Subject: radio-controlled car that turns into a robot

Hello,

We sell toys through our own web shop and the big marketplaces. We want a radio-controlled sports car at 1:18 that stands up into a robot when a child of six or more presses a key, and folds back the same way. We plan on 200,000 a year. It is a middle-priced toy, so the cost of every piece matters.

As a car it must stay within 250 x 125 x 75 mm, and weigh under 500 g with batteries. The robot should stand at least 160 mm tall and have a head, a chest and arms; the arms needn't grip. The change may take two seconds. It must drive and steer in both forms on smooth indoor floors, at 0.7 m/s or more, and turn round inside a 500 mm circle. We'd like sound and a light.

It runs at 4.5 V from ordinary AA cells (IEC LR6, up to 14.5 x 50.5 mm), which a child can't reach without a tool. A cell put in backwards must do no harm. It answers to our present 2.4 GHz handset.

Children will force it by hand halfway through the change, and leave fingers in the way. It should give way, neither breaking nor squeezing hard. When the power goes it must hold its pose. They will also lean on the car: allow for 50 N straight down. It has to meet EN 71-1 and ASTM F963, and we want anything a child can grip to bear a 90 N pull.

Each toy travels alone by parcel, and one loose piece means a return. It must work after a 1 m drop in its carton.

Regards,
Product manager

# The design

**What the toy has to do**

The hard cases are lifting the front of the car on battery power, steering in two shapes, and surviving a child's hands. I plan for a car of 225 x 108 x 68 mm and 400 g. In what follows, x runs from nose to tail, with zero at half length.

**Standing up without tipping the chest over**

1. *The nose rises on a parallelogram.* A single hinge at the tail would turn the nose by 90 degrees, with the bumper on top and the bonnet behind. Instead, the belly plate and the roof are two equal arms, each 100 mm between pivots. They swing 90 degrees while the nose stays level and becomes the chest. It rises 121.5 mm and moves back 72.5 mm, to above the feet.

2. *A crank and link drive the roof.* A gear on the roof's own hinge is simpler. That hinge is 59.5 mm up and the last gear has a radius of 13 mm, so with clearance and skin the roof would need a hump at the full 75 mm. The gearbox therefore sits lower, inside the tail. Its 30 mm crank and 29 mm link form a second parallelogram, so roof and crank turn together.

3. *The lift needs about 0.12 N m.* Nose and doors, some 66 g, hang on a 100 mm lever, and roof and belly plate, 61 g, on half of that: 0.065 + 0.03 N m. The door springs add about 0.02. A 130-size motor gives 0.0007 N m x 811 x 0.28 efficiency = 0.16 N m. At 10,500 rpm the crank turns 78 degrees a second.

4. *A worm holds the pose.* A train of spur gears alone could let the body sink when the power goes. The single-start worm advances 1.57 mm per turn on a 6 mm pitch diameter, a slope of 0.083. Friction of about 0.13 exceeds that, so it locks. A 22-tooth wheel and stages of 10:32, 10:32 and 10:36 follow. The last has module 0.7, because it carries 24 N at its teeth.

**Giving way to a child**

5. *A clutch sits after the worm.* A locked worm would pass a child's push into the gear teeth. Six face teeth with 45 degree flanks join the last gear to the crank. A spring presses them together with 19 N (4.7 N/mm x 4.1 mm), to slip at about 0.3 N m, or 3 N at the nose. Spring and flanks alone give less than half of that; friction must add the rest, so the torque has to be tested and the spring's force corrected to suit.

6. *The end stops are on the legs.* The thighs lie on ribs of the feet in car form, and the legs stand against horns in robot form. A push against a stop bypasses the gearbox. Each stop has a leaf switch that slows the motor just before it.

**Steering in both forms**

7. *Two rear wheels and a caster.* A steered front axle fails as soon as the front wheels rise with the arms. Each rear wheel has its own motor, so the toy steers by their difference. The front tyres hang 2 mm clear of the floor, or they would drag in a spin.

8. *Gearing of 19.6 to 1.* On 32 mm tyres this gives 10,500 / 19.6 / 60 x π x 0.032 = 0.9 m/s. Each wheel pushes with 0.011 / 0.016 = 0.7 N, ample for a 4 N toy on a flat floor.

**Arms and head that look after themselves**

9. *The doors are the arms.* Each turns on an upright pin and carries a front wheel. A cam on the belly plate pushes it open by 29 degrees; a hand can take it to 50. A spring closes it with at most 0.3 N at the tip (0.028 / 0.104), so no motor shuts a door on a finger. The mirror is moulded with the door, as a blister about 2 mm high whose sloping sides give no hold. A separate mirror on a cemented 2.5 mm peg would come off at about 45 N, half of what is asked.

10. *The head lies under a bonnet hatch.* A small spring raises both, and the windscreen's edge folds them down again. This saves a motor.

**Batteries that can't go wrong**

11. *Three cells lie across the chassis.* Lengthwise they would need 56 mm between caster and wheel gearbox instead of 45, and a longer car. Ribs stand 0.7 mm ahead of each plus contact: a proper pole reaches it, a reversed cell's flat end does not. The door has three tabs and a captive screw, so the screw can't get lost.

**Making it at 200,000 a year**

- Body, chassis, cases, arms and hubs: injection-moulded ABS. Walls are mostly 1.5 to 1.6 mm with about one degree of draft; slides form the hinge bores.
- Gears, crank, link and caster: moulded acetal or nylon. The lift's wheels alternate between the two, so that like doesn't rub on like.
- Tyres: moulded TPE, stretched over the hubs.
- Worm: turned brass, bonded to its motor.
- Hinge pins, axles and crank spindle: cold-headed steel, nickel-plated, with knurls where they are gripped.
- Springs: wound wire. Battery contacts: stamped, plated steel on heat-staked studs.
- Bought: three motors, three cells, switches, speaker, lamp, plugs, gear shafts, the battery door's screw with its washer and insert, and 43 tapping screws of one size, 2.3 x 7.

**Leads**

The board lies over the wheel gearbox and is to carry receiver, three motor bridges, fuses and a guard against reversed polarity. Motor and battery leads stay in the tail. Only four thin leads cross the ankle, in a loop, to speaker and lamp. The supply plug fits no other socket.

**Assembly and service**

1. Build the axles, motors, clutch and lift gearbox as units.
2. Close speaker and lamp in the belly plate, pin on the nose frame, and press the door pins into that from below.
3. Join roof, link, glazing, bonnet and head on the bench; build the doors with their wheels.
4. Fill the chassis: caster, wheel trains, board, contacts, feet, lift gearbox.
5. Pin the belly plate to the ankles, fit the limit switches, plug in the leads and screw on the tail panels.
6. Drop the doors on their pins and hook in their springs. Lower roof and bonnet over them, screw the bonnet to the nose frame and pin the roof to the tail.
7. Hold both doors open and press in the last pin, between crank and link.
8. Fit the cells and their door, then test.

Cells change with one screw. The hinge pins are pressed in, so the linkage isn't meant for repair.

**Check against the brief**

- Scale 1:18 and 250 x 125 x 75 mm: met, 225 x 108 x 68.
- Under 500 g: met on the estimate of 400 g.
- Robot of 160 mm: met, 34.5 + 121.5 + 26.3 = 182 mm to the crown.
- Two seconds: 90 / 78 = 1.2 s plus the slow finish; to be tested on tired cells.
- 0.7 m/s: met by calculation, 0.9.
- 500 mm turning circle: met in both forms. The car's nose is 174 mm from the rear axle, so it sweeps 348; the robot needs less. How steady the robot stands when it reverses at full speed is to be tested.
- Sound and light: speaker, lamp and leads are drawn; their driver circuit and software are still to be made.
- 4.5 V, cells behind a screw: met, 3 x 1.5 V. The fit of the thickest AA cells isn't shown: the bay is only 14.6 mm high for a 14.5 mm cell, and moulding tolerances can use up that 0.1 mm. The bay's height must be reworked with them before release, and the thickest cells are to be tried in moulded parts.
- Present handset: to be tested. A 2.4 GHz receiver is planned, but its circuit isn't drawn and its software is still to be written.
- Reversed cell: met by the ribs; the board's guard is to back them up.
- Holding its pose: met by calculation; to be tested with grease and vibration.
- Forced by hand, fingers in the way: to be tested. The clutch allows 3 N plus the body's weight at the nose, but 10 N at 30 mm from a hinge.
- 50 N downward: to be tested on the whole car. With all of it over one wheel, a rear axle sees 50 N x 8.2 mm, 267 MPa; the caster's pin 50 N x 6 mm, 196 MPa. C10C yields at about 300 MPa cold-drawn but under 200 annealed, so the drawings must call for hard-drawn wire that isn't annealed afterwards.
- 90 N pull: **missed**. Pried sideways against its stop, a door bears an estimated 20 N, as there is no room for a thicker arm between wheel and glazing. The raised head bears an estimated 25 N. A door's panel hangs on two screws at one height: 90 N outward at its upper edge, 22 mm above them, bends their bosses with 2 N m, or some 80 MPa, twice what ABS bears. Before release, the stops of doors and head must be made to yield unbroken and their hinges to bear the 90 N, and the door panels need a further hold on the arms that bears it too. The model still lacks these yielding stops, stronger hinges and panel holds. Nor is it shown that wheels, tyres and fin bear 90 N: their press fits, the tyres' hold on the flanges and the fin's root must be worked out. EN 71-1 and ASTM F963 are to be tested.
- 1 m carton drop: to be tested. The fin stays 1.4 mm below the roof's spine, so the roof meets the carton first; the rear fenders are the widest point and need room in the packing.
- Cost: not costed. Three motors and 43 screws are the places to look.

One more trade: the gear well hangs only 2.9 mm above the floor, so this toy is for smooth floors, not rugs.

design.py (build123d, millimetres) builds the pieces and their assembly, and ends with product, the parts list, where each made piece names the folder of its shop programs. Its other words: bodies: what moves as one, the first standing still; joins: how the copies of a body hold; joints: a tree, each at 0 in the pose drawn; flexible: thin and springy; stops: copies that meet at the end of a range; loops: pins that close a linkage; couples: gears, screws, belts and cables; followers: pushed along until they touch; rolls: how it runs on the floor; springs: their two ends; cables: drawn only; order: each copy with the way it comes from, and how far; show: about six seconds of the product at work; along: threaded on before the wire is fixed; yearly: how many are made in a year; spec: the ratings, loads, sizes and flows of such a product; drives: what moves each axis. Part 1 of 3:

FILE: design.py
"""Transforming radio-controlled car, 1:18, in car form: nose toward -x, its right side at +y."""

from functools import cache
from math import acos, atan2, copysign, cos, degrees, dist, hypot, pi, radians, sin, tan

from build123d import *


def both(half):
    """The whole outline from its half at y >= 0."""
    return [*half, *((p[0], -p[1], *p[2:]) for p in reversed(half) if p[1] != 0)]


def pair(x, y):
    return [(x, y), (x, -y)]


def rect(x0, x1, y0, y1, r=0):
    return [(x0, y0, r), (x1, y0, r), (x1, y1, r), (x0, y1, r)]


def polar(centre, radius, angle):
    return centre[0] + radius * cos(radians(angle)), centre[1] + radius * sin(radians(angle))


# ---------------------------------------------------------------- mouldings, screws and pins
SKIN, WALL = 1.6, 1.5  # body shells, inner mouldings
DRAFT, RIB_DRAFT, BORE_DRAFT = 1, 0.7, 0.6
SCREW_D, SCREW_L = 2.3, 7  # one size of pan-head tapping screw throughout
PILOT, CLEAR, BOSS, WELL, WELL_BORE = 1.9, 2.6, 4.8, 7.8, 5
LIP_BORE, LIP_H = BOSS + 0.15, 0.8  # the lip on a well, which centres its boss
PIN, PIN_HEAD, PIN_HEAD_H = 2.5, 4.5, 1.2  # the pins are knurled where they are gripped, and drawn smooth
PIN_PRESS, PEG_SOCKET, PIN_RUN = 2.46, 2.56, 2.7  # the hole for a knurl, for a cemented peg, and for a pin that turns
HINGE_PIN, LONG_PIN, CLEVIS_PIN, STUB_AXLE, DOOR_PIN, HEAD_PIN, ROOF_PIN = 8, 11, 7, 16, 26, 32, 9
SMALL_HEAD = 3.5  # of the head's pin, which passes through a rib
EYE, SEAT, PLAY = 3, 4.4, 0.3  # a hinge: the eye that turns, the seat that grips the pin, and the room on each side of the eye
PIN_RISE, SEAT_FLOOR, LEAD_IN = EYE + 2 * PLAY, 1, 0.3  # a pin stands so far out of its seat when its point is on the floor; the chamfer at a bore's mouth
CHEEK, CORED_RIB = 1.3, 3.5  # behind a skin a lug is two thin cheeks, or a rib with a slot in its root

# ---------------------------------------------------------------- linkage, as (x, z)
LIFT = 90
ROOF_PIVOT, ANKLE = (40, 59.5), (15, 37.5)
REACH = (-97, -24.5)  # both long sides of the parallelogram
COWL_PIVOT = (ROOF_PIVOT[0] + REACH[0], ROOF_PIVOT[1] + REACH[1])
CHEST_PIVOT = (ANKLE[0] + REACH[0], ANKLE[1] + REACH[1])
BELLY_L, BELLY_SLOPE = hypot(*REACH), degrees(atan2(-REACH[1], -REACH[0]))
CRANK, CRANK_L, CRANK_ANGLE = (19, 39.5), 30, 183
CRANK_TIP, LINK_TOP = polar(CRANK, CRANK_L, CRANK_ANGLE), polar(ROOF_PIVOT, CRANK_L, CRANK_ANGLE)
LINK_L, LINK_ANGLE = dist(CRANK, ROOF_PIVOT), degrees(atan2(ROOF_PIVOT[1] - CRANK[1], ROOF_PIVOT[0] - CRANK[0]))
ROOF_SEAT_Y, COWL_SEAT_Y, ANKLE_SEAT_Y, CHEST_SEAT_Y, LINK_SEAT_Y = 28, 27, 27, 18.4, 2  # the outer face of each hinge's seat
COWL_FORK_Y, LINK_FORK_Y = COWL_SEAT_Y + CORED_RIB + 2 * PLAY + CHEEK, LINK_SEAT_Y + PIN_RISE + CHEEK  # the outer cheeks, on which the pins' heads stop
ROOF_PIN_Y = 24.6  # the rib on which the roof's pin stops
ANKLE_EYE_R, HORN_R = 4.6, 18.5  # the horns on the feet are what the legs stand against in robot form
HEAD_PIVOT, HEAD_SWING, HEAD_LUG_Y = (-64, 34.5), 90, 12.5
HEAD_TAIL, HEAD_BAR, HATCH_RIB_Y = 9, (3.2, 4.5), 4.2  # the hatch's tail, and the section of the bar that stops it
DOOR_PIVOT, DOOR_SWING = (-79, 42), 50  # (x, y); the cam opens a door by 29 degrees, a hand pulls it on to its stop
CAM_R, CAM_ANGLE, CAM_Y, CAM_D, CAM_ROOT = 7.8, 95, 26.5, 4, 5.6
BELLY_CAM = polar((-BELLY_L, 0), CAM_R, CAM_ANGLE - BELLY_SLOPE)

# ---------------------------------------------------------------- wheels
TYRE_D, TYRE_W, RIM_D, FLANGE, TREADS, SPOKES = 32, 14, 24, 1.2, 24, 5
TYRE_BORE = 23.3  # it is stretched by 3%
AXLE_Z, FRONT_X, REAR_X, TRACK = TYRE_D / 2, -57, 61, 84
FRONT_Z, ARCH_R = AXLE_Z + 2, 19  # the front wheels hang clear of the floor: the caster carries the nose, so that the rear wheels can steer
AXLE_L, AXLE_END = 39, 8
CASTER_X, CASTER_TRAIL, ROLLER_D, ROLLER_W = -16.6, 6, 8, 3.2
CASTER_TOP, CASTER_EYE, CASTER_WELL, THRUST_D = 10.6, 6.6, 21.2, 3.9
CASTER_PIN_Z = CASTER_TOP + CASTER_EYE + PLAY

# ---------------------------------------------------------------- skin: rows of x, crown and creases (y, z)
FLANK = (  # bonnet, front fenders and doors: valley, crest, shoulder, waist, sill
    (-116, 20, (34.5, 14), (39, 13.5), (44, 9), (45, 0), (45.5, -10)),
    (-109, 24, (34.5, 18.4), (39, 18.5), (44.4, 12.7), (45.4, 2.7), (46.1, -10)),
    (-102, 27.5, (34.5, 22.5), (39, 23.5), (45, 17), (46, 6), (46.8, -10)),
    (-88, 33.5, (34.5, 29.5), (40, 33), (46.8, 26.5), (47.8, 14), (48.8, -10)),
    (-74, 38.8, (35, 35.5), (41, 39.5), (49.5, 32), (50.5, 18), (51.5, -10)),
    (-60, 42, (36.5, 39), (41.8, 41.8), (50.5, 35), (51.3, 19), (52.3, -10)),
    (-45, 44, (37.5, 41.5), (42.5, 42.5), (49.8, 35), (50.2, 19), (51.5, -10)),
    (-28, 46, (37.5, 43.5), (42.8, 42.7), (48, 36), (47.3, 19), (50, -10)),
    (-10, 48, (36, 46.5), (41.5, 44.8), (47.3, 37), (45.6, 19), (50, -10)),
    (9, 51, (34, 50), (39.5, 47.5), (47, 38.5), (45.2, 19), (50.5, -10)),
    (19, 52.6, (33, 51.6), (38.4, 49.3), (47, 39.3), (45.6, 19), (51.2, -10)),
    (28, 54, (32, 53), (37.5, 51), (47, 40), (46.2, 19), (52, -10)))
FLANK_BULGES = (0.02, 0.12, 0.01, 0)
CABIN = (  # windscreen, roof and engine cover: roof edge, sill, foot
    (-80, 39.8, (47, 26.5), (51, 19), (52, 10)),
    (-65, 47, (45.5, 34.5), (50.5, 27), (51.5, 10)),
    (-50, 53.6, (42.3, 43.2), (49.5, 34), (51, 10)),
    (-32, 60.5, (36, 53.2), (49.5, 36.5), (51, 10)),
    (-14, 65.3, (30.8, 61), (49.5, 36.5), (51, 10)),
    (6, 67.5, (30, 63.8), (49.5, 36.5), (51, 10)),
    (26, 67, (31, 63.8), (49, 39), (50, 10)),
    (46, 65.2, (31.8, 62.4), (47, 39), (48, 10)),
    (65, 63, (30.8, 59), (43, 39), (44, 10)),
    (84, 59.5, (27.5, 54.5), (37, 39), (38, 10)),
    (103, 54.5, (25, 49), (32, 37), (33, 10)))
CABIN_BULGES = (0.02, 0)
HAUNCH = (  # rear fenders: inner edge, crest, shoulder, foot
    (22, 33, (28, 32), (42, 31), (52, 23), (57, 0)),
    (37, 42, (28, 41), (44, 40.5), (53.5, 31), (57, 0)),
    (52, 47, (28, 46), (45, 46.5), (54.5, 37), (57, 0)),
    (67, 49, (28, 48), (44, 49.5), (54.5, 40), (57, 0)),
    (82, 49.5, (28, 48.5), (42, 50), (54, 40.5), (57, 0)),
    (97, 49, (28, 48), (40, 49.5), (53, 40), (57, 0)),
    (112, 46.5, (28, 45.5), (38, 47), (51, 38), (57, 0)))
HAUNCH_BULGES = (0.02, 0.12, 0)
SILL_Z = 7

# ---------------------------------------------------------------- body panels in plan, as (x, y) or (x, y, radius)
NOSE_PLAN = both([(-112.3, 0, 30), (-108.6, 16, 40), (-95.8, 34.6), (-97.8, 40.5, 3), (-83, 49.5, 20), (-74, 54), (-40, 56)])
BONNET_TRIM = both([(-120, 58), (-86, 56), (-74.6, 50.2), (-58.4, 41.8), (-53, 42.2, 0.5), (-60.4, 35.2, 60), (-69.2, 26.3, 40), (-75, 15.6, 30), (-77.6, 0, 40)])
SCREEN_FOOT = [(-77, 0, 40), (-74.5, 15.4, 30), (-68.7, 26, 40), (-60, 34.8, 60), (-50.4, 42.4)]
DOOR_TOP = [(-51, 43.6), (-22, 44.4, 60), (-4, 42.4, 60), (21, 38.9), (25.2, 38.9)]
DOOR_PLAN = [(-84.6, 56), (-74.1, 50.6), (-58.3, 42.5), *DOOR_TOP, (25.2, 56)]
GLAZING_PLAN = both([*SCREEN_FOOT, *((x, y - 0.7, *r) for x, y, *r in DOOR_TOP[1:4]), (31.5, 36), (31.5, 17, 3), (-7, 17, 5), (-7, 0)])
SEAM_X, SEAM_GAP, KNUCKLE_X = 46.3, 0.9, 35.3
ROOF_PLAN = both([(-15.2, 0, 80), (-12.6, 28.8), (-30, 33.6, 90), (-50.2, 41), (-50.2, 43), (-44, 43.1), (-28, 36.4, 90), (-12.5, 31.9, 60), (5.5, 30.9), (28.9, 31.4), (21.3, 38.1),
                  (25.9, 38.1), (25.9, 46), (45.3, 42.4), (SEAM_X, 31.7), (KNUCKLE_X, 31.7), (KNUCKLE_X, ROOF_SEAT_Y), (SEAM_X, ROOF_SEAT_Y)])
COVER_PLAN = both([(SEAM_X + SEAM_GAP, 31.7), (46.2, 42.2), (81.8, 28.2, 20), (99.5, 14), (93, 4.7)])
FENDER_RIM = [(84, 32, 20), (103, 31.6, 4), (109.5, 35.5, 3), (107, 43, 2), (96.5, 45.4), (96, 50.3, 3), (75, 55, 90), (46, 53, 50)]
FENDER_PLAN = [(22, 45.9), (30, 45.8), (45.6, 43), (45.6, 46), *FENDER_RIM, (22, 47.9)]
FENDER_ROOM = [(22, 30), (52, 30), (54, 42.55), *FENDER_RIM, (22, 47.9)]  # its inner wall starts behind the pillar
HATCH_EDGE = [(-90.6, 0, 60), (-89.6, 10.8, 3), (-76, 12.1), (-71.6, 12.1)]
BONNET_LINES = ([(-94.6, 36), (-85, 33.9, 30), (-72, 35.2, 30), (-63.5, 37.8, 15), (-57.6, 42)], [(-106.4, 9.6), (-100, 11.9, 15), (-91, 11.9)])  # round each front fender, and from the hatch to the nose
LINE_W, RECESS = 0.7, 0.5
VENT = [(-93.6, 14.2, 1.5), (-88.9, 12.7, 1), (-75.6, 28.8, 3), (-75.9, 33, 0.8), (-81.3, 30.9, 4), (-91.4, 20.6, 8)]
LINER_PLAN = both([(-96, 15, 4), (-93.4, 22.4, 8), (-82.4, 32.8, 4), (-73.8, 33.8), (-73.8, 27.8), (-86.6, 12.4), (-92.4, 12.4)])
LAMP = [(-95, 37), (-85, 39.5), (-82, 42.5), (-86, 43), (-94.5, 39.8)]
LOUVRE = [(52, 10.5), (80, 10), (90, 15), (78, 24.5)]
ROOF_SPINE, COVER_SPINE = ((17, 4, 67.3), (26, 7, 67.8), (44.6, 8.5, 66.3)), ((SEAM_X + SEAM_GAP, 8.5, 66), (68, 8, 63.5), (92.5, 3, 57.8))  # rows of x, half width and top
DECK_RIBS, DECK_CAP, DECK_CAP_D = ([(88, 30), (93.4, 25.4)], [(92.5, 23.6), (102, 16.6)]), (98, 27), 6
FIN_TAIL, FIN_T = [(93, 56.4), (99.2, 57), (102, 65.6)], 1.6
MIRROR = ((45.5, -33, -20, 33.8, 40.6, 1.2), (49.4, -29, -24, 37.2, 38.4, 0.4))  # a blister on the door, too low to grip: rows of y, two x, two z and a radius

# ---------------------------------------------------------------- where screws stand
NOSE_SCREWS, NOSE_SEAT_Z = pair(-98.5, 11) + pair(-89.2, 35.7), 17
GLAZING_SCREWS, GLAZING_SEAT_Z = pair(-3, 23) + pair(24, 23), 56.8
COVER_SCREWS = {52: pair(54, 27.8), 47.5: pair(85, 16.6)}  # by the height of their seats
FENDER_SCREWS, FENDER_TENON = [(76, 42.5), (99, 38.3)], rect(33, 34, 47, 49)
TRIM_SCREWS, TRIM_SEAT_Z = pair(36, 35.5) + pair(101, 24), 32.5
TOE_SCREWS, TOE_SEAT_Z, HEEL_SCREWS = pair(-29, 19), 8, pair(26, 16.8)
LID_SCREWS = pair(51.8, 25) + pair(100, 9)
TAB_SCREWS, TAB_Z, TAB_T = pair(39.7, 17.4), 27.5, 2.4
BOARD_SCREWS = pair(83, 23)
DOOR_SCREWS = [(-27, 20), (-3, 20)]  # (x, z)
BELLY_SCREWS, BELLY_SEAT_Z = pair(-31, 17) + pair(-92, 9.5), 1.8  # along the belly plate

# ---------------------------------------------------------------- nose, arms and belly plate
FLOOR_Z, FLOOR_TOP = 4.4, 5.9
SLEEVE_D, SLEEVE_Z, SLEEVE_TOP, FINGER_X, FINGER_Y = 5.6, 8.6, 22.2, -80.6, 24
DOOR_PIN_Z = FLOOR_Z + PIN_HEAD_H + 0.1
LEDGE_Z = CHEST_PIVOT[1] - 2.6  # under the way of the chest's pin
ARM_FACE_Y, ARM_RIM_Y, STUB_SEAT_Y, ARM_PLATE = 35.6, DOOR_PIVOT[1], 38.6, (31.4, 34.2)
STUB_HEAD_Y, ARM_FLANGE, ELBOW_X = TRACK / 2 + TYRE_W / 2 - 1, 2.4, (-38.8, -33)
UPPER_ARM = [(DOOR_PIVOT[0], 11), (-57, 11), (-52, SILL_Z), (-40.5, SILL_Z), (-33, 15), (-18, 15), (-18, 24), (-40, 24), (-48, 25), (-60, 25), (DOOR_PIVOT[0], 21.9)]  # behind the wheel: a channel, and then a thick plate where the glazing passes
FLANGE_EDGE, CHANNEL_END = [(-90, 25), (-60, 25), (-57, 30.8), (-50, 29.9), (-43, 29.9), (-32, 32.2), (-20, 35.7)], -60.5  # in plan
WHEEL_RIBS = ((-5.4, 7.4), (0, 9.8), (5.4, 7.4))  # on the arm, inside the wheel: height over the axle, and half length
FIST_REST_X, FIST_REST_Z = 13, 11.2
FOREARM = [(-38.5, 11), (-38.5, 26.6), (-31, 29, 3), (-16, 27), (-12, 29.5), (3, 27.5), (5, 25), (8, 27.5), (18, 27, 3), (20.5, 19, 3), (18, 11.5, 3), (8, 11), (5, 13), (3, 10.5), (-12, 9), (-16, 11)]
DOOR_COIL_R, DOOR_WIRE, DOOR_COIL_Z, DOOR_LEG, DOOR_WIND = 3.5, 0.7, 23, 9, 5 * 360 + 315
HEAD_COIL_R, HEAD_WIRE, HEAD_COIL_Y, HEAD_LEG, HEAD_WIND = 2.9, 0.4, 8.9, 10, 4 * 360 + 184
HEAD_LEDGE_X, HEAD_LEDGE_Y, HEAD_LIP = (HEAD_PIVOT[0] - 9.5, HEAD_PIVOT[0] - 6.5), 9, 1.2  # the ledge for the head spring's fixed leg, and the lip that keeps the leg on it
HELMET = both([(-89, 0, 8), (-88, 5, 4), (-83, 8.6, 5), (-76.5, 8.6, 5), (-70.5, 4.6, 4), (-69.5, 0, 8)])
HEAD_PEGS, PEG_SEAT_Z, FACE_Z = [(-83, 0), (-75, 0)], 30, 21.4
COIL_PITCH = 1.15  # of the torsion springs, in wires
DOOR_COIL_TOP = DOOR_COIL_Z + DOOR_WIRE * COIL_PITCH * DOOR_WIND / 360
SPIGOT_TOP = DOOR_COIL_TOP + 0.7  # of the arm's sleeve, which carries the coil
POST_TOP = SPIGOT_TOP + 1.4  # of the posts for its legs: higher than the bonnet lets the coil climb
BELLY_PLAN = both([(-97.5, 0), (-97.5, CHEST_SEAT_Y), (-92, CHEST_SEAT_Y), (-88, 23), (-75, 23.5, 6), (-58, 17.5, 4), (-52, 23), (-44, 26.5, 5), (-33, 25.5), (-25, 28, 4), (-19.5, 30.8, 2), (-13.4, 30.8, 2), (-11, 26.6), (-2, 26.6), (-2, 15.2),
                   (-19, 15.2), (-24, 6, 3), (-38, 5), (-43, 0, 2)])
BELLY_DEPTH, BELLY_BACK, BELLY_TAPER, HUB_R, HUB_Y = 6, 2.3, 12, 6, 15
THIGH_H, THIGH_REST, LEG_RIB_Y = 0.9, (-41.5, -35), 19  # the thighs' relief, and the span of it that lies on the feet in car form
SPEAKER_X, SPEAKER_Z, LAMP_X, LAMP_Z = -74, -4, -52, -3.2

# ---------------------------------------------------------------- tail
FOOT = [(-31, 0), (-31, 7), (-42, 10, 2), (-42, 24, 3), (-34, 30.5, 4), (-12, 31), (-7, 33.2)]
CHASSIS_PLAN = both([*FOOT, (6, 33.2), (11, 43.4), (26, 43.4), (26, 47), (31, 50.2), (37, 50.2), (43, 47), (43, 34), (77.5, 34), (77.5, 44), (97, 42), (104.5, 37), (108, 0)])
FEET_PLAN = both([*FOOT, (40, 33.2)])
FEET_TOP, FEET_END = 23.9, 30.5
FEET_PROFILE = [(-46, -5), (-46, 8.6), (-32, 14.4), (-21, 20), (-6.5, FEET_TOP), (45, FEET_TOP), (45, -5)]
CELL_X, CELL_Z, CELL_D, CELL_L = (3.5, 18.5, 33.5), 13.2, 14.3, 50.3
CELLS = list(zip(CELL_X, (-1, 1, -1)))  # each with the side of its plus pole
VALLEYS = [(a + b) / 2 for a, b in zip(CELL_X, CELL_X[1:])]
BAY_X, BAY_Y, BAY_ROOF, BAY_TOP = (-4.2, 41.2), 28.3, 20.5, 22  # three IEC LR6 cells of 14.5 x 50.5
BAY_SCREW, BAY_SEAT_Z, EAR_R = (44.5, 0), 8.5, 3.9
BAY_TABS, BAY_TAB_W, BAY_RIB = (-26, -11, 26), 3.6, 1.2
SCOOP, SCOOP_R, SCOOP_TOP = (-5, 15.6), 7, 16  # room for a fingertip beside the first cell
CAPTIVE_D, CAPTIVE_NECK, CAPTIVE_NECK_L, CAPTIVE_L, CAPTIVE_Z = 2.5, 1.8, 5, 8, 6.5  # the door's screw
RETAINER_BORE, RETAINER_D, RETAINER_T = 2, 5, 0.5  # it is sprung over the screw's thread, and keeps the screw in the door
RETAINER_Z = BAY_SEAT_Z - RETAINER_T - 0.1
INSERT_D, INSERT_L, INSERT_Z = 3.5, 4, CAPTIVE_Z + CAPTIVE_NECK_L
STRIP, STRIP_R, PLATE_W, PLATE_Y, PLATE_END, CONTACT_PEG_Y, FOOT_W = 0.3, 0.6, 7, 27.9, 10, 22.4, 4.4
POLE_GUARD = 0.7  # ribs stand so far before a plus contact: the pole of an LR6, 1 high at least, reaches it, and a flat end does not
CELL_WIRE, CELL_SPRING_D, CELL_FREE, CELL_FITTED = 0.5, 4.8, 9, 2 * PLATE_Y - CELL_L  # it presses with 3.8 to 5.9 N, and goes solid before it yields
STUD_D, STUD_HOLE, STUD_HEAD, STUD_HEAD_H = 2, 2.15, 4, 0.75  # the studs that are heat-staked over the contacts
STUDS = [spot for x in VALLEYS for spot in pair(x, CONTACT_PEG_Y)]
BRIDGE_PLATES = [way * (CELL_X[1] - CELL_X[0]) / 2 for way in (-1, 1)]
SWITCH, SWITCH_Z, SWITCH_SIZE, SWITCH_TRAVEL = (-15.5, -20.5), FLOOR_TOP + 1, (12.7, 6.9, 8), 4
DECK_Z = 41
TRIM_PLAN = both([(31.5, 39.5), (46.2, 42), (46.6, 45.8), (95, 45.6), (97, 43), (105, 40.5, 4), (109, 30, 10), (112, 0, 30)])
COAMING = both([(48, 38), (81, 25, 10), (94.6, 14), (96.4, 0)])
DECK_OPENING = both([(25, 23.4), (78, 23.4), (81, 12.4), (92.6, 12.4)])

# ---------------------------------------------------------------- gear trains
MODULE, OUTPUT_MODULE, SHIFT, BACKLASH, FACE = 0.5, 0.7, 0.3, 0.1, 3
MOTOR_TEETH, PINION_TEETH, DRIVE_TEETH, WORM_TEETH, STAGE_TEETH, OUTPUT_TEETH = 9, 10, 42, 22, 32, 36
SHAFT, SHAFT_RUN, SHAFT_PRESS = 2, 2.15, 1.96
GATE_R, GATE_PAD = 2.8, 1.4  # a lift gear is gated on a pad beside its hub, clear of the boss that it runs against
IDLER_X = REAR_X + MODULE * (PINION_TEETH + DRIVE_TEETH) / 2
MOTOR_X, MOTOR_FACE_Y = IDLER_X + MODULE * (MOTOR_TEETH + DRIVE_TEETH) / 2, 9.7
MOTOR_D, MOTOR_FLATS, MOTOR_L, MOTOR_SHAFT_L, MOTOR_BOSS, MOTOR_TAB = 20.1, 15.1, 25, 9, 6.1, 6.6  # size 130
WHEEL_CASE = both([(47.9, 17), (56, 17), (56, 33.8), (77.7, 33.8), (77.7, 36.3), (95.9, 36.3)])
LID_TOP, BEARING_RIB, IDLER_SHAFT = 29, (14, 17.1), 32
STAGE_PITCH = MODULE * (PINION_TEETH + STAGE_TEETH) / 2
THIRD_ANGLE, SECOND_ANGLE, FIRST_ANGLE = -19, 38, -17
THIRD = polar(CRANK, OUTPUT_MODULE * (PINION_TEETH + OUTPUT_TEETH) / 2, THIRD_ANGLE)
SECOND = polar(THIRD, STAGE_PITCH, SECOND_ANGLE)
FIRST = polar(SECOND, STAGE_PITCH, FIRST_ANGLE)
WORM_D, WORM_L, WORM_X = 6, 9, 48.5
WORM_LEAD, WORM_OUTER, WORM_ROOT, WORM_BORE = pi * MODULE, WORM_D / 2 + MODULE, WORM_D / 2 - 1.25 * MODULE, SHAFT + 0.02
WORM_Z, LIFT_MOTOR_X = FIRST[1] + (MODULE * WORM_TEETH + WORM_D) / 2, 59.5
CASE_Y, MOTOR_CASE_Y, CASE_REST_Z, STAGE_SHAFT = 14.2, 11.7, 29.5, 16
GEAR_CASE = [(3.4, BAY_TOP, 3), (3.4, 55, 15), (31, 55, 9), (38, 51.6), (61, 51.6), (61, CASE_REST_Z, 7), (46, CASE_REST_Z), (43, BAY_TOP, 3)]
MOTOR_CASE = rect(LIFT_MOTOR_X - 1.6, LIFT_MOTOR_X + MOTOR_L + 1.6, WORM_Z - 9.2, WORM_Z + 9.2, 2)
CASE_WELL, CASE_EARS = (8.7, 27.3), [(52.3, 54.4), (89, 52.4)]
SPINDLE, SPINDLE_L, COLLAR_D, COLLAR_T, COLLAR_Y = 3, 28, 7.6, 1.2, -12.4
CRANK_T, OUTPUT_Y, OUTPUT_W, SPRING_SEAT_Y = 3.2, -3.2, 4.8, -4.8
CLUTCH_R, CLUTCH_INNER, CLUTCH_TEETH, CLUTCH_H, CLUTCH_TIP, CLUTCH_FLANK = 7, 4.4, 6, 1.2, 0.8, 45
IDLER_SPAN, FIRST_SPAN, SECOND_SPAN, THIRD_SPAN = (5.3, 13.4), (0, 7.6), (5.6, -3), (-1.1, -8.4)  # y of a wheel's middle and of its pinion's end
STAGES = ((FIRST, FIRST_SPAN, 3), (SECOND, SECOND_SPAN, 2), (THIRD, THIRD_SPAN, -4))  # each with the y of its shaft's middle
MOTOR_PINION_SPAN, AXLE_FACE = (3.4, 7.8), 4
CLUTCH_WIRE, CLUTCH_SPRING_D, CLUTCH_FREE, CLUTCH_FITTED = 0.8, 7.4, 10.5, SPRING_SEAT_Y - COLLAR_Y - COLLAR_T
LIMIT_BASE, LIMIT_T, LIMIT_PITCH, TERMINAL_L = (-4, 7, -2, 4.6), 4.6, 4, 2  # a leaf switch, about the middle of its two holes
LEVER_HINGE, BLADE_HINGE = (LIMIT_BASE[1], 3.6), (LIMIT_BASE[1], 2.3)  # the roots of its long and its short leaf
LEVER_L, BLADE_L, LEVER_T, LEVER_W = 16, 11, 0.2, 3
# In degrees. The leaves meet after 1.1 +- 0.5 at the tip and bend on together to 4.2; the dog presses 2.5 +- 0.4, so that a switch trips 3 to 14 degrees before the lift's stop.
LEVER_MAKES, LEVER_PRESSED, LEVER_TRAVEL = 4, 9, 15
LEVER_TIP = polar(polar(LEVER_HINGE, LEVER_L, -LEVER_PRESSED), LEVER_T / 2, 90 - LEVER_PRESSED)
LIMIT_Y, LIMIT_PEG, LIMIT_HEAD, LIMIT_HEAD_H = CASE_Y + 0.8, 1.9, 3.2, 0.7
DOG_R, DOG_CONTACT_R, DOG_Y, LIMIT_TILT = 11, 9.5, (15.2, 19.6), 11  # a dog on each ankle hub meets a leaf head on
DOG_ANGLES = {1: 100, -1: -10}  # of their faces on the belly plate: the right one reports robot form, the left one car form
LIMIT_ANGLES = {way: angle + BELLY_SLOPE - LIFT * (way > 0) for way, angle in DOG_ANGLES.items()}
BOARD_Z, BOARD_T = 32, 1.2
BOARD_PLAN = both([(63, 15, 1), (52, 15, 1), (52, 27.6, 1), (96, 27.6, 1)])
SOCKET_X, SOCKET_Y = (55.6, 61.8, 68, 74.2), 19.6  # JST PH, 2 mm pitch
SUPPLY_Y, SUPPLY_PITCH = -19.35, 2.5  # JST EH, in the left row's last place
SOCKET_SPOTS = [(x, way * SOCKET_Y) for way in (1, -1) for x in SOCKET_X][:-1]
WIRE, SUPPLY_WIRE, AERIAL_PAD = 0.9, 1.2, (93, -10)


# ---------------------------------------------------------------- features
def side(y=0):
    """The side view at y: it is drawn in (x, z), and its heights run toward -y."""
    return Plane.XZ.offset(-y)


def contour(corners, z=0, inset=0):
    """A closed wire through corners (x, y) or (x, y, radius), moved inward by inset."""
    spots = [Vector(c[0], c[1], z) for c in corners]
    hand = copysign(1, sum(a.cross(b).Z for a, b in zip(spots, spots[1:] + spots[:1])))
    bends = []
    for k, (spot, corner) in enumerate(zip(spots, corners)):
        come, go = (spot - spots[k - 1]).normalized(), (spots[(k + 1) % len(spots)] - spot).normalized()
        turn = atan2(come.cross(go).Z, come.dot(go))
        left = Vector(0, 0, 1).cross(come + go).normalized()
        spot = spot + left * (hand * inset / cos(turn / 2))
        radius = max(corner[2] - inset * hand * copysign(1, turn), 0.2) if corner[2:] and corner[2] else 0
        back = radius * tan(abs(turn) / 2)
        bends.append((spot - come * back, spot + left * copysign(radius / cos(turn / 2) - radius, turn), spot + go * back))
    edges = []
    for (start, middle, end), following in zip(bends, bends[1:] + bends[:1]):
        if (end - start).length > 1e-6:
            edges.append(Edge.make_three_point_arc(start, middle, end))
        edges.append(Edge.make_line(end, following[0]))
    return Wire(edges)


def slab(corners, z0, z1, draft=DRAFT, at=Plane.XY, inset=0):
    """An outline drawn at z0 and extruded to z1; it narrows on its way by the draft."""
    lean = abs(z1 - z0) * tan(radians(draft))
    if not draft:
        return Solid.extrude(Face(at * contour(corners, z0, inset)), at.z_dir * (z1 - z0))
    return Solid.make_loft([at * contour(corners, z0, inset), at * contour(corners, z1, inset + lean)], ruled=True)


def rod(spot, d, z0, z1, draft=0, at=Plane.XY):
    """A round of diameter d at z0 that runs to z1 and narrows by the draft."""
    start = Plane(at.from_local_coords((*spot, z0)), at.x_dir, at.z_dir * copysign(1, z1 - z0))
    if not draft:
        return Solid.make_cylinder(d / 2, abs(z1 - z0), start)
    return Solid.make_cone(d / 2, d / 2 - abs(z1 - z0) * tan(radians(draft)), abs(z1 - z0), start)


def box(x0, x1, y0, y1, z0, z1):
    return Solid.make_box(x1 - x0, y1 - y0, z1 - z0, Plane((x0, y0, z0)))


def mirrored(solid):
    return [solid, solid.mirror(Plane.XZ)]


def cut(*solids):
    add(list(solids), mode=Mode.SUBTRACT)


def keep(solid):
    add(solid, mode=Mode.INTERSECT)


def pad(corners, z0, z1, draft=DRAFT, at=Plane.XY, inset=0):
    add(slab(corners, z0, z1, draft, at, inset))


def pocket(corners, z0, z1, draft=DRAFT, at=Plane.XY, inset=0):
    cut(slab(corners, z0, z1, draft, at, inset))


def bosses(spots, d, z0, z1, draft=DRAFT, at=Plane.XY):
    add([rod(spot, d, z0, z1, draft, at) for spot in spots])


def holes(spots, d, z0, z1, draft=0, at=Plane.XY):
    cut(*(rod(spot, d, z0, z1, draft, at) for spot in spots))


def tube(spot, d, bore, z0, z1, at=Plane.XY, taper=BORE_DRAFT):
    """A boss that is d across at its free end z0 and grows toward its root z1."""
    return rod(spot, d, z0, z1, -DRAFT, at) - rod(spot, bore, z0, z1, taper, at)


def screw_bosses(spots, z0, z1, at=Plane.XY):
    add([tube(spot, BOSS, PILOT, z0, z1, at) for spot in spots])


def wells(spots, z0, z1, at=Plane.XY, lip=LIP_H):
    """Hollow posts from a wall's outside z0 to a seat z1, in which screw heads lie."""
    way = copysign(1, z1 - z0)
    floor, top = z1 - way * WALL, z1 + way * lip
    bosses(spots, WELL, top, z0, -RIB_DRAFT, at)
    holes(spots, WELL_BORE, floor, z0, -RIB_DRAFT, at)
    holes(spots, CLEAR, floor, z1, at=at)
    if lip:
        holes(spots, LIP_BORE, z1, top, -15, at)


def pin_hole(spot, d, z0, z1, at=Plane.XY):
    """A bore from z0 to its mouth at z1, where it has a lead-in."""
    mouth = Plane(at.from_local_coords((*spot, z1)), at.x_dir, at.z_dir * copysign(1, z1 - z0))
    r, depth = d / 2, abs(z1 - z0)
    profile = [(0, -depth), (r, -depth), (r, -LEAD_IN), (r + LEAD_IN + 0.2, 0.2), (0, 0.2)]
    return mouth * Solid.revolve(Face(Plane.XZ * contour(profile)), 360, Axis.Z)


def eye(pivot, radius, *corners):
    """An outline that runs anticlockwise through the corners and then round the pivot."""
    ends = []
    for corner, way in ((corners[-1], 1), (corners[0], -1)):
        ends.append(degrees(atan2(corner[1] - pivot[1], corner[0] - pivot[0]) + way * acos(radius / dist(corner, pivot))))
    start, middle, end = (polar(pivot, radius, ends[0] + (ends[1] - ends[0]) % 360 * k / 2) for k in range(3))
    chain = [end, *corners, start]
    return Wire([*(Edge.make_line(a, b) for a, b in zip(chain, chain[1:])), Edge.make_three_point_arc(start, middle, end)])


def lug(outline, y0, y1, z, draft=RIB_DRAFT):
    """A side-view outline from y0 to y1, whose cheeks are drafted both ways from the height z."""
    lean = 40 * tan(radians(draft))
    cheeks = slab([(y0, z), (y0 + lean, z - 40), (y1 - lean, z - 40), (y1, z), (y1 - lean, z + 40), (y0 + lean, z + 40)], -150, 150, 0, Plane.YZ)
    return prism(outline, y0 - 1, y1 + 1) & cheeks


def bore(spot, d, y0, y1):
    """A round along y through the spot (x, z)."""
    return rod(spot, d, -y0, -y1, at=side())


def pin_bore(spot, d, y0, y1):
    """A pin's hole along y, from y0 to its mouth at y1."""
    return pin_hole(spot, d, -y0, -y1, side())


def cheeks(outline, inner, outer, z):
    """A fork from y = inner to outer."""
    return [lug(outline, y, y + CHEEK, z, BORE_DRAFT) for y in (inner, outer - CHEEK)]


def stripe(points, width):
    """The outline of a line of that width, which runs mainly along x."""
    return [(x, y + way * width / 2, *r) for way in (-1, 1) for x, y, *r in points[::-way]]


def spine(rows):
    return loft_through(*(Plane.YZ.offset(x) * contour([(-w, top - SKIN), (-w / 3, top), (w / 3, top), (w, top - SKIN)]) for x, w, top in rows))


def across(corners, y0=-70, y1=70, draft=0, inset=0):
    """A side-view outline extruded from y0 to y1."""
    return slab(corners, -y0, -y1, draft, side(), inset)


def prism(outline, y0=-70, y1=70):
    """A side-view wire extruded from y0 to y1."""
    return Solid.extrude(Face(side(y0) * outline), (0, y1 - y0, 0))


def loft_through(*sections):
    return Solid.make_loft(list(sections), ruled=True)


@cache
def hull(rows, bulges, wall=0):
    """A body lofted along x, symmetric about y = 0, or the room inside its wall. A row is x, the crown's height and the creases (y, z) from the crown
    outward and down; the panels between the creases bulge by a share of their width."""
    wires = []
    for k, (x, crown, *creases) in enumerate(rows):
        before, after = rows[max(k - 1, 0)], rows[min(k + 1, len(rows) - 1)]
        run = after[0] - before[0]
        drift = [Vector(0, b[0] - a[0], b[1] - a[1]) / run for a, b in zip(before[2:], after[2:])]
        spots = [Vector(x, y, z) for y, z in creases]
        ways = [Vector(0, creases[0][0], 2 * (creases[0][1] - crown)).normalized(), *((b - a).normalized() for a, b in zip(spots, spots[1:]))]
        normals = [Vector(0, -way.Z, way.Y) for way in ways]
        inner = []
        for spot, move, a, b in zip(spots, drift, normals, normals[1:] + normals[-1:]):
            middle = (a + b).normalized()
            inner.append(spot - middle * (wall * hypot(1, move.dot(middle)) / middle.dot(a)))
        top = crown - wall * hypot(1, (after[1] - before[1]) / run)
        flip = lambda v: Vector(v.X, -v.Y, v.Z)
        panels = [(a, (a + b) / 2 + n * (2 * bulge * (b - a).length), b) for a, b, n, bulge in zip(inner, inner[1:], normals[1:], bulges)]
        curves = [(flip(inner[0]), Vector(x, 0, 2 * top - inner[0].Z), inner[0]), *panels, (inner[-1], flip(inner[-1])), *([flip(v) for v in p[::-1]] for p in panels[::-1])]
        wires.append(Wire([Edge.make_bezier(*curve) for curve in curves]))
    return Solid.make_loft(wires)


def flank(depth=0):
    return hull(FLANK, FLANK_BULGES, depth)


def cabin(depth=0):
    return hull(CABIN, CABIN_BULGES, depth)


def haunch(depth=0):
    return hull(HAUNCH, HAUNCH_BULGES, depth)


# ---------------------------------------------------------------- nose and head
@cache
def nose_body(depth=0):
    return flank(depth) & slab(NOSE_PLAN, 0 - depth, 50, 1.5, inset=depth)


@cache
def bonnet_recesses():
    """The lamps and the panel lines."""
    return [block - flank(RECESS) for shape in (LAMP, *(stripe(line, LINE_W) for line in BONNET_LINES)) for block in mirrored(slab(shape, 20, 45, 0))]


def bonnet_bores():
    """The cowl's pin, and the head's pin with its way in through the outer rib."""
    return [pin_bore(COWL_PIVOT, PIN_RUN, COWL_SEAT_Y, COWL_SEAT_Y + PLAY + CORED_RIB), pin_bore(HEAD_PIVOT, PIN_PRESS, HEAD_LUG_Y - 0.2, HEAD_LUG_Y + CORED_RIB),
            bore(HEAD_PIVOT, SMALL_HEAD + 0.2, HEAD_LUG_Y + CORED_RIB + 0.2, 33)]


def cored_rib(outline, y, x0, x1):
    """A rib of the bonnet, slotted from below between x0 and x1, where the skin lies over it."""
    middle = y + CORED_RIB / 2
    return lug(outline, y, y + CORED_RIB, HEAD_PIVOT[1]) - slab(rect(x0, x1, middle - 0.65, middle + 0.65), 27, 41, 0.5)


def make_bonnet():
    x, z = HEAD_PIVOT
    ledge = z - HEAD_COIL_R - HEAD_WIRE / 2
    with BuildPart() as bonnet:
        add(nose_body() - nose_body(SKIN))
        keep(slab(BONNET_TRIM, 34, 0, RIB_DRAFT) + slab(BONNET_TRIM, 34, 50, 0))
        cut(*mirrored(across([(-125, -5), (-125, SILL_Z), (-81, SILL_Z), (-80.5, 21), (-73, 29.5), (-60, 33), (-40, 33), (-40, -5)], 44, 60)))  # the wheel arches
        cut(box(-125, -85, -45, 45, -5, SILL_Z), slab(both([(-1, 37.5), (18, 29)]), 90, 120, 0, Plane((0, 0, 0), (0, 0, 1), (-1, 0, 0))))  # the mouth for the grille
        cut(*mirrored(slab(VENT, 20, 45, 0)), slab(both(HATCH_EDGE), 25, 45, 0, inset=-0.3), *bonnet_recesses())
        inside = [tube(spot, BOSS, PILOT, NOSE_SEAT_Z, 40) for spot in NOSE_SCREWS]
        inside += [rod(spot, SLEEVE_D, SPIGOT_TOP + 0.2, 42, -DRAFT) - pin_hole(spot, PIN_RUN, 43, SPIGOT_TOP + 0.2) for spot in pair(*DOOR_PIVOT)]
        inside += mirrored(slab(rect(DOOR_PIVOT[0] - 4.4, DOOR_PIVOT[0] - 2, DOOR_PIVOT[1] - 0.6, DOOR_PIVOT[1] + 0.6), SPIGOT_TOP + 0.2, 42, -DRAFT))  # over the door springs
        inside += mirrored(cored_rib(eye(HEAD_PIVOT, 2.9, (-76, 37.3), (-83.5, 35), (-83, 31.5), (-73, 29.2), (x - 4.5, z - HEAD_TAIL), (x + 1, z - HEAD_TAIL)), HEAD_LUG_Y, -85, -74))
        inside += mirrored(cored_rib(eye(COWL_PIVOT, 2.8, (-67, 37.7), (-68, 40), (-73.3, 38), (-72.8, 32), (-65, 30)), COWL_SEAT_Y + PLAY, -75, -67.4))
        add([feature & flank(0.7) for feature in inside])
        add(box(*HEAD_LEDGE_X, HEAD_LEDGE_Y, HEAD_LUG_Y + 1, z - 4.6, ledge))  # the head spring's ledge
        pad(rect(*HEAD_LEDGE_X, HEAD_LEDGE_Y, HEAD_LEDGE_Y + HEAD_LIP), ledge, ledge + HEAD_LIP)
        pad(rect(x - HEAD_BAR[0], x, -HEAD_LUG_Y - 1, HEAD_LUG_Y + 1), z - HEAD_TAIL + HEAD_BAR[1], z - HEAD_TAIL, BORE_DRAFT)  # the head's stop
        cut(*(hole for way in bonnet_bores() for hole in mirrored(way)))
    return bonnet.part


def make_vent_liner():
    with BuildPart() as liner:
        add(flank(SKIN + 0.02) & slab(LINER_PLAN, 20, 45, 0))
        cut(flank(SKIN + 1.3))
    return liner.part


def chest_lug():
    return eye(CHEST_PIVOT, 3.6, (-96.7, NOSE_SEAT_Z), (-97, FLOOR_Z + 1), (-86, FLOOR_Z + 1))


def open_finger(reach):
    """In plan, the point on the back of the finger so far from its pin, when the door stands at its stop."""
    return polar(polar(DOOR_PIVOT, reach, DOOR_SWING - 90), DOOR_PIVOT[0] - FINGER_X - reach * tan(radians(RIB_DRAFT)), DOOR_SWING)


def make_nose_frame():
    """Splitter, grille, the chest's hinge, and the seats and stops of the arms"""
    x, y = DOOR_PIVOT
    grille = both([(-108.8, 0, 28), (-105.6, 15, 36), (-92.6, 33.4), (-80, 33.4)])
    with BuildPart() as frame:
        pad(both([(-113, 0, 12), (-110, 17), (-98.5, 33), (-99.5, 41, 2), (-87, 47), (FINGER_X, 44.5), (FINGER_X, 26), (-86, 23.6), (-86, 18.7), (-92, 18.7)]), FLOOR_Z, FLOOR_TOP + 0.6, 0)
        add(slab(grille, FLOOR_TOP, 19.5) - slab(grille, FLOOR_TOP, 19.5, -RIB_DRAFT, inset=WALL + 0.3) - slab(rect(-95.4, -70, -40, 40), 20, 0))
        for bar, front in ((0, -110), (9, -108.8), (17, -105.8), (24.5, -100.8)):  # the grille's bars
            add(mirrored(slab(rect(front, front + 2.6, bar - 0.7, bar + 0.7), FLOOR_TOP, 17.6, RIB_DRAFT))[:2 if bar else 1])
        add(mirrored(lug(chest_lug(), CHEST_SEAT_Y + PLAY, CHEST_SEAT_Y + PLAY + EYE, FLOOR_TOP)))
        add(mirrored(slab([(-86, 24.6), (-69, 24.6, 8), (-60.5, 28.4), (-58, ARM_PLATE[1]), (-71.4, ARM_PLATE[1]), (x + 3.2, y + 1.4), (-86, y + 1.4)], FLOOR_Z, SLEEVE_Z - 0.25)))  # a shelf under each finger
        add(mirrored(slab(rect(-88, FINGER_X, 32.1, 38), LEDGE_Z, FLOOR_TOP, -BORE_DRAFT)))  # the finger's stop when the door is shut
        add(mirrored(slab([open_finger(14.2), open_finger(22), (-58.6, 33.9)], SLEEVE_Z - 0.3, LEDGE_Z + 0.2, 0)))  # and when it is wide open
        add(mirrored(slab(rect(-86.3, -84.8, 33.6, y - DOOR_COIL_R - DOOR_WIRE / 2 - 0.03), POST_TOP, FLOOR_TOP, -BORE_DRAFT) & flank(SKIN + PLAY)))  # the post for the spring's fixed leg
        cut(*mirrored(slab(rect(-84.2, FINGER_X - 1.8, 30, 36.4), FLOOR_Z, FLOOR_TOP + 0.6)), *(rod(spot, 2.4, FLOOR_Z, SLEEVE_Z - 1.6, DRAFT) for spot in pair(-62, 31.8)))  # cored under the stops
        bosses(pair(x, y), 7.6, FLOOR_Z, SLEEVE_Z - 0.1)
        holes(pair(x, y), PIN_HEAD + 0.4, FLOOR_Z, DOOR_PIN_Z, DRAFT)
        cut(*(pin_hole(spot, PIN_PRESS, SLEEVE_Z, DOOR_PIN_Z) for spot in pair(x, y)))
        wells(NOSE_SCREWS, FLOOR_Z, NOSE_SEAT_Z)
        cut(*mirrored(pin_bore(CHEST_PIVOT, PIN_RUN, CHEST_SEAT_Y, CHEST_SEAT_Y + PLAY + EYE)))
    return frame.part


def make_hatch():
    x, z = HEAD_PIVOT
    with BuildPart() as hatch:
        add(flank() & slab(both([*HATCH_EDGE, (HATCH_EDGE[-1][0], 7.5), (x + 0.5, 7.5)]), 25, 50, 0, inset=0.3))
        cut(flank(SKIN))
        add(slab(rect(x - 3.1, x + 0.2, -7.2, 7.2), 40.2, z))
        add([bore(HEAD_PIVOT, 5.8, -7, 7), bore(HEAD_PIVOT, 5, 0.3 - HEAD_LUG_Y, HEAD_LUG_Y - 0.3)])  # the hub, with the spring's sleeve
        pad(rect(x - 1, x + HEAD_TAIL, -6.9, 6.9), z, z + 3)  # the tail that meets the stop
        add([rib & flank(0.7) for rib in mirrored(slab(rect(x - 16, x - 2.5, HATCH_RIB_Y, HATCH_RIB_Y + CHEEK), z, 42, -BORE_DRAFT))])  # ribs on both sides of the neck
        add([rod(spot, 3.4, PEG_SEAT_Z, 45, -DRAFT) & flank(0.7) for spot in HEAD_PEGS])
        bosses(HEAD_PEGS, PIN, PEG_SEAT_Z, PEG_SEAT_Z - 2.9, 0)
        cut(*mirrored(pin_bore(HEAD_PIVOT, PIN_RUN, 0, HEAD_LUG_Y - 0.3)))
    return hatch.part


def helmet(depth=0):
    return loft_through(contour(HELMET, 42 + depth, depth), contour(HELMET, 27 + depth / 4, depth + 0.4), contour(HELMET, FACE_Z + depth, depth * 0.7 + 2.6))


def rib_notches():
    return mirrored(slab(rect(-78, -66, HATCH_RIB_Y - 0.3, HATCH_RIB_Y + CHEEK + 0.3), HEAD_PIVOT[1] - 0.3, 43, -BORE_DRAFT))


def make_head():
    """Stowed face down under the hatch"""
    with BuildPart() as head:
        add(helmet())
        add(mirrored(slab([(-87.5, 9.2), (-87.5, 10.2), (-77, 10.2), (-77, 7), (-83, 7)], 40, 25, RIB_DRAFT)))  # horns
        pad(rect(-72, -67.5, -3.6, 3.6, 1), 42, 28, 2)  # neck
        pad(both([(-85.2, 0), (-83, 1.6), (-81.4, 5.2), (-80.2, 5.2), (-78.8, 0)]), FACE_Z + 0.5, FACE_Z - 1.2, 12)  # crest and brow
        pad(both([(-77, 0), (-76, 3.6), (-72.6, 1.8)]), FACE_Z + 0.5, FACE_Z - 1, 15)  # mouth plate
        cut(*mirrored(slab([(-78.2, 1.3), (-79.4, 5), (-78, 5), (-77.2, 1.6)], FACE_Z - 1, FACE_Z + 0.4, 0)))  # eyes
        cut(helmet(1.4), *rib_notches())
        add([tube(spot, BOSS, PEG_SOCKET, PEG_SEAT_Z, FACE_Z + 1, taper=0) for spot in HEAD_PEGS])
        keep(flank(SKIN + 0.03))
    return head.part


def torsion_spring(wire, radius, leg, wind):
    """Wound anticlockwise up the z axis; its first leg comes in along +x."""
    turns = wind / 360
    coil = Edge.make_helix(wire * COIL_PITCH, wire * COIL_PITCH * turns, radius).rotate(Axis.Z, -90)
    with BuildPart() as spring:
        add(Solid.sweep(Face(Wire.make_circle(wire / 2, Plane(coil @ 0, z_dir=coil % 0))), Wire([coil]), is_frenet=True))
        for spot, way in ((coil @ 0, Vector(-1, 0)), (coil @ 1, Vector(*polar((0, 0), 1, wind)))):
            add(Solid.make_cylinder(wire / 2 - 0.005, leg + 0.05, Plane(spot - way * 0.05, z_dir=way)))
    return spring.part


def make_head_spring():
    return torsion_spring(HEAD_WIRE, HEAD_COIL_R, HEAD_LEG, HEAD_WIND)


def make_door_spring():
    return torsion_spring(DOOR_WIRE, DOOR_COIL_R, DOOR_LEG, DOOR_WIND)


# ---------------------------------------------------------------- doors and arms
def door_scoops(depth):
    """The creases on a door's side"""
    return [across(shape, 40, 60) - flank(depth) for shape in ([(-20, 13), (-8, 31), (22, 34), (22, 29), (-4, 27), (-13, 13)], [(4, 11), (8, 24), (22, 25.5), (22, 11)])]


def make_right_door():
    with BuildPart() as door:
        add(flank() & slab(DOOR_PLAN, SILL_Z, 60, 0))
        cut(flank(SKIN), bore((FRONT_X, FRONT_Z), 2 * ARCH_R, 30, 60), box(-90, FRONT_X + ARCH_R, 30, 60, 0, FRONT_Z), box(-90, -72.5, 30, 60, 0, 30))
        cut(*door_scoops(0.5))
        add([tube(spot, BOSS, PILOT, -ARM_FACE_Y - WALL, -52, side()) & flank(0.9) for spot in DOOR_SCREWS])
        add(loft_through(*(side(y) * contour(rect(x0, x1, z0, z1, r)) for y, x0, x1, z0, z1, r in MIRROR)) - flank(0.7))  # the mirror
    return door.part


def make_left_door():
    with BuildPart() as door:
        add(make_right_door().mirror(Plane.XZ))
    return door.part

def forearm(depth=0):
    return across(FOREARM, ARM_RIM_Y + depth, ARM_FACE_Y + depth, 10, depth * 0.85)


def sleeve_bores():
    middle = (SLEEVE_Z + SPIGOT_TOP) / 2
    return [pin_hole(DOOR_PIVOT, PIN_RUN, middle, end) for end in (SPIGOT_TOP, SLEEVE_Z)]


def make_right_arm():
    """Carries the door and the front wheel, and ends in a fist"""
    (x, y), (inner, outer), (front, back), stub = DOOR_PIVOT, ARM_PLATE, ELBOW_X, (FRONT_X, FRONT_Z)
    with BuildPart() as arm:
        add(across(UPPER_ARM, ARM_RIM_Y, FINGER_Y, RIB_DRAFT))
        keep(slab([*FLANGE_EDGE, (back, ARM_FACE_Y + 0.1), (back, y), (front + 0.15, y), (front, ARM_FACE_Y), (front - 1.4, outer), (x + SLEEVE_D / 2 + 0.15, outer), (x + SLEEVE_D / 2, y), (-90, y)], 0, 40, 0))
        cut(across([(x + ARM_FLANGE, 13.4), (CHANNEL_END, 13.4), (CHANNEL_END, 22.4), (x + ARM_FLANGE, 19.8)], inner, FINGER_Y, -RIB_DRAFT))
        cut(across(rect(back, -18, 15 + ARM_FLANGE, 24.6 - ARM_FLANGE), ARM_FACE_Y + 0.1, FINGER_Y, -RIB_DRAFT))
        add([across(rect(FRONT_X - half, FRONT_X + half, FRONT_Z + up - 0.9, FRONT_Z + up + 0.9), outer, STUB_SEAT_Y - 0.5, DRAFT) for up, half in WHEEL_RIBS])
        add(forearm())
        add(across(rect(FINGER_X, 2 * x - FINGER_X, SLEEVE_Z, 22), y, FINGER_Y, RIB_DRAFT))  # the finger that the cam pushes, and that meets both stops
        pad(rect(x - 1, x + 2.65, 31.2, 34), 21, POST_TOP, BORE_DRAFT)  # the spring's post
        add([rod(DOOR_PIVOT, SLEEVE_D, SLEEVE_Z, SLEEVE_TOP), rod(DOOR_PIVOT, SLEEVE_D, SLEEVE_TOP, SPIGOT_TOP, DRAFT)])
        add(rod(stub, 6, -STUB_SEAT_Y, -33, -RIB_DRAFT, side()))
        cut(forearm(WALL), *sleeve_bores(), pin_bore(stub, PIN_PRESS, STUB_HEAD_Y - STUB_AXLE, STUB_SEAT_Y))
        cut(*(bore(spot, CLEAR, 30, 40) for spot in DOOR_SCREWS))
        cut(*(across(rect(11, 19, z - 0.5, z + 0.5), 30, ARM_FACE_Y + 0.5) for z in (16, 19, 22)))  # fingers
    return arm.part


def make_left_arm():
    with BuildPart() as arm:
        add(make_right_arm().mirror(Plane.XZ))
    return arm.part


# ---------------------------------------------------------------- roof, engine cover and tail panels
def make_roof():
    x, z = ROOF_PIVOT
    with BuildPart() as roof:
        add(cabin() & slab(ROOF_PLAN, 70, 30, 0.8, inset=-0.1))
        add(spine(ROOF_SPINE))
        cut(cabin(SKIN))
        inside = [tube(spot, BOSS, PILOT, GLAZING_SEAT_Z, 70) for spot in GLAZING_SCREWS]
        inside += [rib for one in cheeks(eye(ROOF_PIVOT, 3, (x + 4, 66), (x - 6, 66)), ROOF_PIN_Y - CHEEK, ROOF_SEAT_Y - 0.05, 64) for rib in mirrored(one)]
        inside += cheeks(eye(LINK_TOP, 3.4, (LINK_TOP[0] + 7, 68), (LINK_TOP[0] - 7, 68)), LINK_SEAT_Y - CHEEK, LINK_FORK_Y, 66)
        add([feature & cabin(0.7) for feature in inside])
        cut(*mirrored(bore(ROOF_PIVOT, PIN_RUN, ROOF_PIN_Y + 0.5, 45)))  # the pins go in through the rear pillars
        cut(pin_bore(LINK_TOP, PIN_PRESS, 0, LINK_FORK_Y))
    return roof.part


def make_glazing():
    x, z = COWL_PIVOT
    with BuildPart() as glazing:
        add(cabin(SKIN + 0.05) & slab(GLAZING_PLAN, 30, 80, 0))
        cut(cabin(SKIN + 1.45))
        inside = [rod(spot, 8.2, GLAZING_SEAT_Z - WALL, 70, -DRAFT) for spot in GLAZING_SCREWS]
        inside += [rib for one in cheeks(eye(COWL_PIVOT, 3.2, (x + 10, 50), (x - 4, 50)), COWL_SEAT_Y - CHEEK, COWL_FORK_Y, 43) for rib in mirrored(one)]
        add([feature & cabin(SKIN + 0.7) for feature in inside])
        holes(GLAZING_SCREWS, LIP_BORE, GLAZING_SEAT_Z, 70, -2)
        holes(GLAZING_SCREWS, CLEAR, 50, 60)
        cut(*mirrored(pin_bore(COWL_PIVOT, PIN_PRESS, 20, COWL_FORK_Y)))
    return glazing.part


def louvres(depth):
    return [block - cabin(depth) for block in mirrored(slab(LOUVRE, 45, 70, 0))]


def make_engine_cover():
    x, z = ROOF_PIVOT
    front = SEAM_X + SEAM_GAP
    with BuildPart() as cover:
        add(cabin() & slab(COVER_PLAN, 30, 80, 0))
        add(spine(COVER_SPINE))
        cut(cabin(SKIN), *louvres(0.45), box(front - 1, front + 0.6, -5.5, 5.5, 60, 70))
        add(lug(contour([(front + 0.8, 64.4), (70, 61.4), *FIN_TAIL, (FIN_TAIL[-1][0] - 0.7, 66.4), (front + 0.8, 66.1)]), -FIN_T / 2, FIN_T / 2, FIN_TAIL[0][1]))  # fin
        add([tube(spot, BOSS, PILOT, seat, 70) & cabin(0.8) for seat, spots in COVER_SCREWS.items() for spot in spots])
        add(mirrored(lug(eye(ROOF_PIVOT, 3.4, (49, 57.4), (51, 61.4), (front, 62.4)), ROOF_SEAT_Y + PLAY, ROOF_SEAT_Y + PLAY + EYE, z)))  # knuckles
        cut(*mirrored(rod(ROOF_PIVOT, 17.9, 0, -ROOF_SEAT_Y, 2.4, side())), *mirrored(pin_bore(ROOF_PIVOT, PIN_PRESS, 25, ROOF_SEAT_Y + PLAY + EYE)))  # room for the roof's rear edge
    return cover.part


@cache
def fender_body():
    return haunch() & slab(FENDER_PLAN, SILL_Z, 52)


def fender_scoop(depth):
    return slab([(66, 42.5), (74, 40.5), (74, 46), (68, 46)], 40, 60, 0) - haunch(depth)


def make_right_fender():
    with BuildPart() as fender:
        add(fender_body())
        cut(haunch(SKIN) & slab(FENDER_ROOM, SILL_Z - 1, 52, inset=SKIN))
        cut(slab(rect(50, 120, 20, 47.1), 0, DECK_Z + 0.2), across([(10, 0), (26.5, 0), (25.7, 50), (10, 50)]))
        cut(prism(eye((REAR_X, AXLE_Z), ARCH_R, (REAR_X - ARCH_R - 0.6, 0), (REAR_X + ARCH_R + 0.6, 0))))
        cut(across([(84, 0), (98, 30), (120, 30), (120, 0)]), fender_scoop(0.5))
        add([tube(spot, BOSS, PILOT, DECK_Z, 55) & haunch(0.8) for spot in FENDER_SCREWS])
        (x0, y0, _), _, (x1, _, _), _ = FENDER_TENON
        add(slab(rect(x0, x1, y0, 55), FLOOR_TOP + 0.1, 45, -0.4) & haunch(0.8) & slab(FENDER_PLAN, FLOOR_TOP, 52, 0, inset=0.7))  # a rib that stands in the chassis
        pad(FENDER_TENON, FLOOR_TOP + 0.1, FLOOR_Z)
    return fender.part


def make_left_fender():
    with BuildPart() as fender:
        add(make_right_fender().mirror(Plane.XZ))
    return fender.part


def trim_body(depth=0):
    return slab(TRIM_PLAN, DECK_Z - depth, SILL_Z - 1 - depth, -RIB_DRAFT, inset=depth)


def make_rear_trim():
    """The black deck between engine cover and fenders, with the tail's face."""
    with BuildPart() as trim:
        add(trim_body() - trim_body(WALL))
        cut(across([(20, 0), (20, DECK_Z - WALL), (94.6, DECK_Z - WALL), (96.4, 0)]), box(90, 120, -50, 50, 0, FLOOR_TOP + 0.6))
        add((slab(COAMING, DECK_Z - 1, 62) - slab(COAMING, DECK_Z - 1, 62, -RIB_DRAFT, inset=WALL + 0.2) - slab(rect(40, 50.8, -50, 50), 63, DECK_Z - 2)) & cabin(SKIN + 0.4))
        pocket(DECK_OPENING, DECK_Z + 0.01, DECK_Z - 3, 0)
        for seat, spots in COVER_SCREWS.items():
            wells(spots, DECK_Z - WALL, seat)
        screw_bosses(TRIM_SCREWS, TRIM_SEAT_Z, DECK_Z - 1)
        holes(both(FENDER_SCREWS), CLEAR, DECK_Z - 3, DECK_Z)
        for y, face in ((7, 111.3), (17, 110.3), (27, 109.3)):  # diffuser fins
            add(mirrored(slab(rect(face - 0.8, face + 1.4, y - 0.7, y + 0.7), FLOOR_TOP + 0.6, 22, RIB_DRAFT)))
        add([slab(rect(x, x + 1.4, -w, w), DECK_Z - 0.5, DECK_Z + 1, 10) for x, w in ((99, 13), (102.5, 13), (106, 22))])  # louvres
        add([rib for line in DECK_RIBS for rib in mirrored(slab(stripe(line, 1.9), DECK_Z - 0.5, DECK_Z + 1.2, 10))])
        add([rod(spot, DECK_CAP_D, DECK_Z, DECK_Z + 1.2, 10) - rod(spot, DECK_CAP_D - 2.6, DECK_Z + 1.2, DECK_Z + 0.2, 10) for spot in pair(*DECK_CAP)])
    return trim.part


# ---------------------------------------------------------------- belly plate: along -x from the ankle, its back toward +z
def belly_body(depth=0):
    return slab(BELLY_PLAN, depth, depth - BELLY_DEPTH, BELLY_TAPER, inset=depth * 0.8)


def on_belly(x, z, lift=0):
    """In the side view, where that point of the belly plate lies."""
    return polar(polar(ANKLE, x, BELLY_SLOPE - lift), z, BELLY_SLOPE - lift + 90)


def belly_bores():
    """The ankle's pin with the four cores round its seat, and the chest's pin."""
    ring = rod((0, 0), 9, -ANKLE_SEAT_Y, -HUB_Y - WALL, DRAFT, side()) - rod((0, 0), 5.2, -ANKLE_SEAT_Y, -HUB_Y, -RIB_DRAFT, side())
    webs = [across(rect(-a, a, -b, b), ANKLE_SEAT_Y, HUB_Y, -RIB_DRAFT) for a, b in ((5, CHEEK / 2), (CHEEK / 2, 5))]
    return [*(ring - webs).solids(), pin_bore((0, 0), PIN_PRESS, ANKLE_SEAT_Y + PIN_RISE - LONG_PIN, ANKLE_SEAT_Y), pin_bore((-BELLY_L, 0), PIN_PRESS, CHEST_SEAT_Y - SEAT, CHEST_SEAT_Y)]
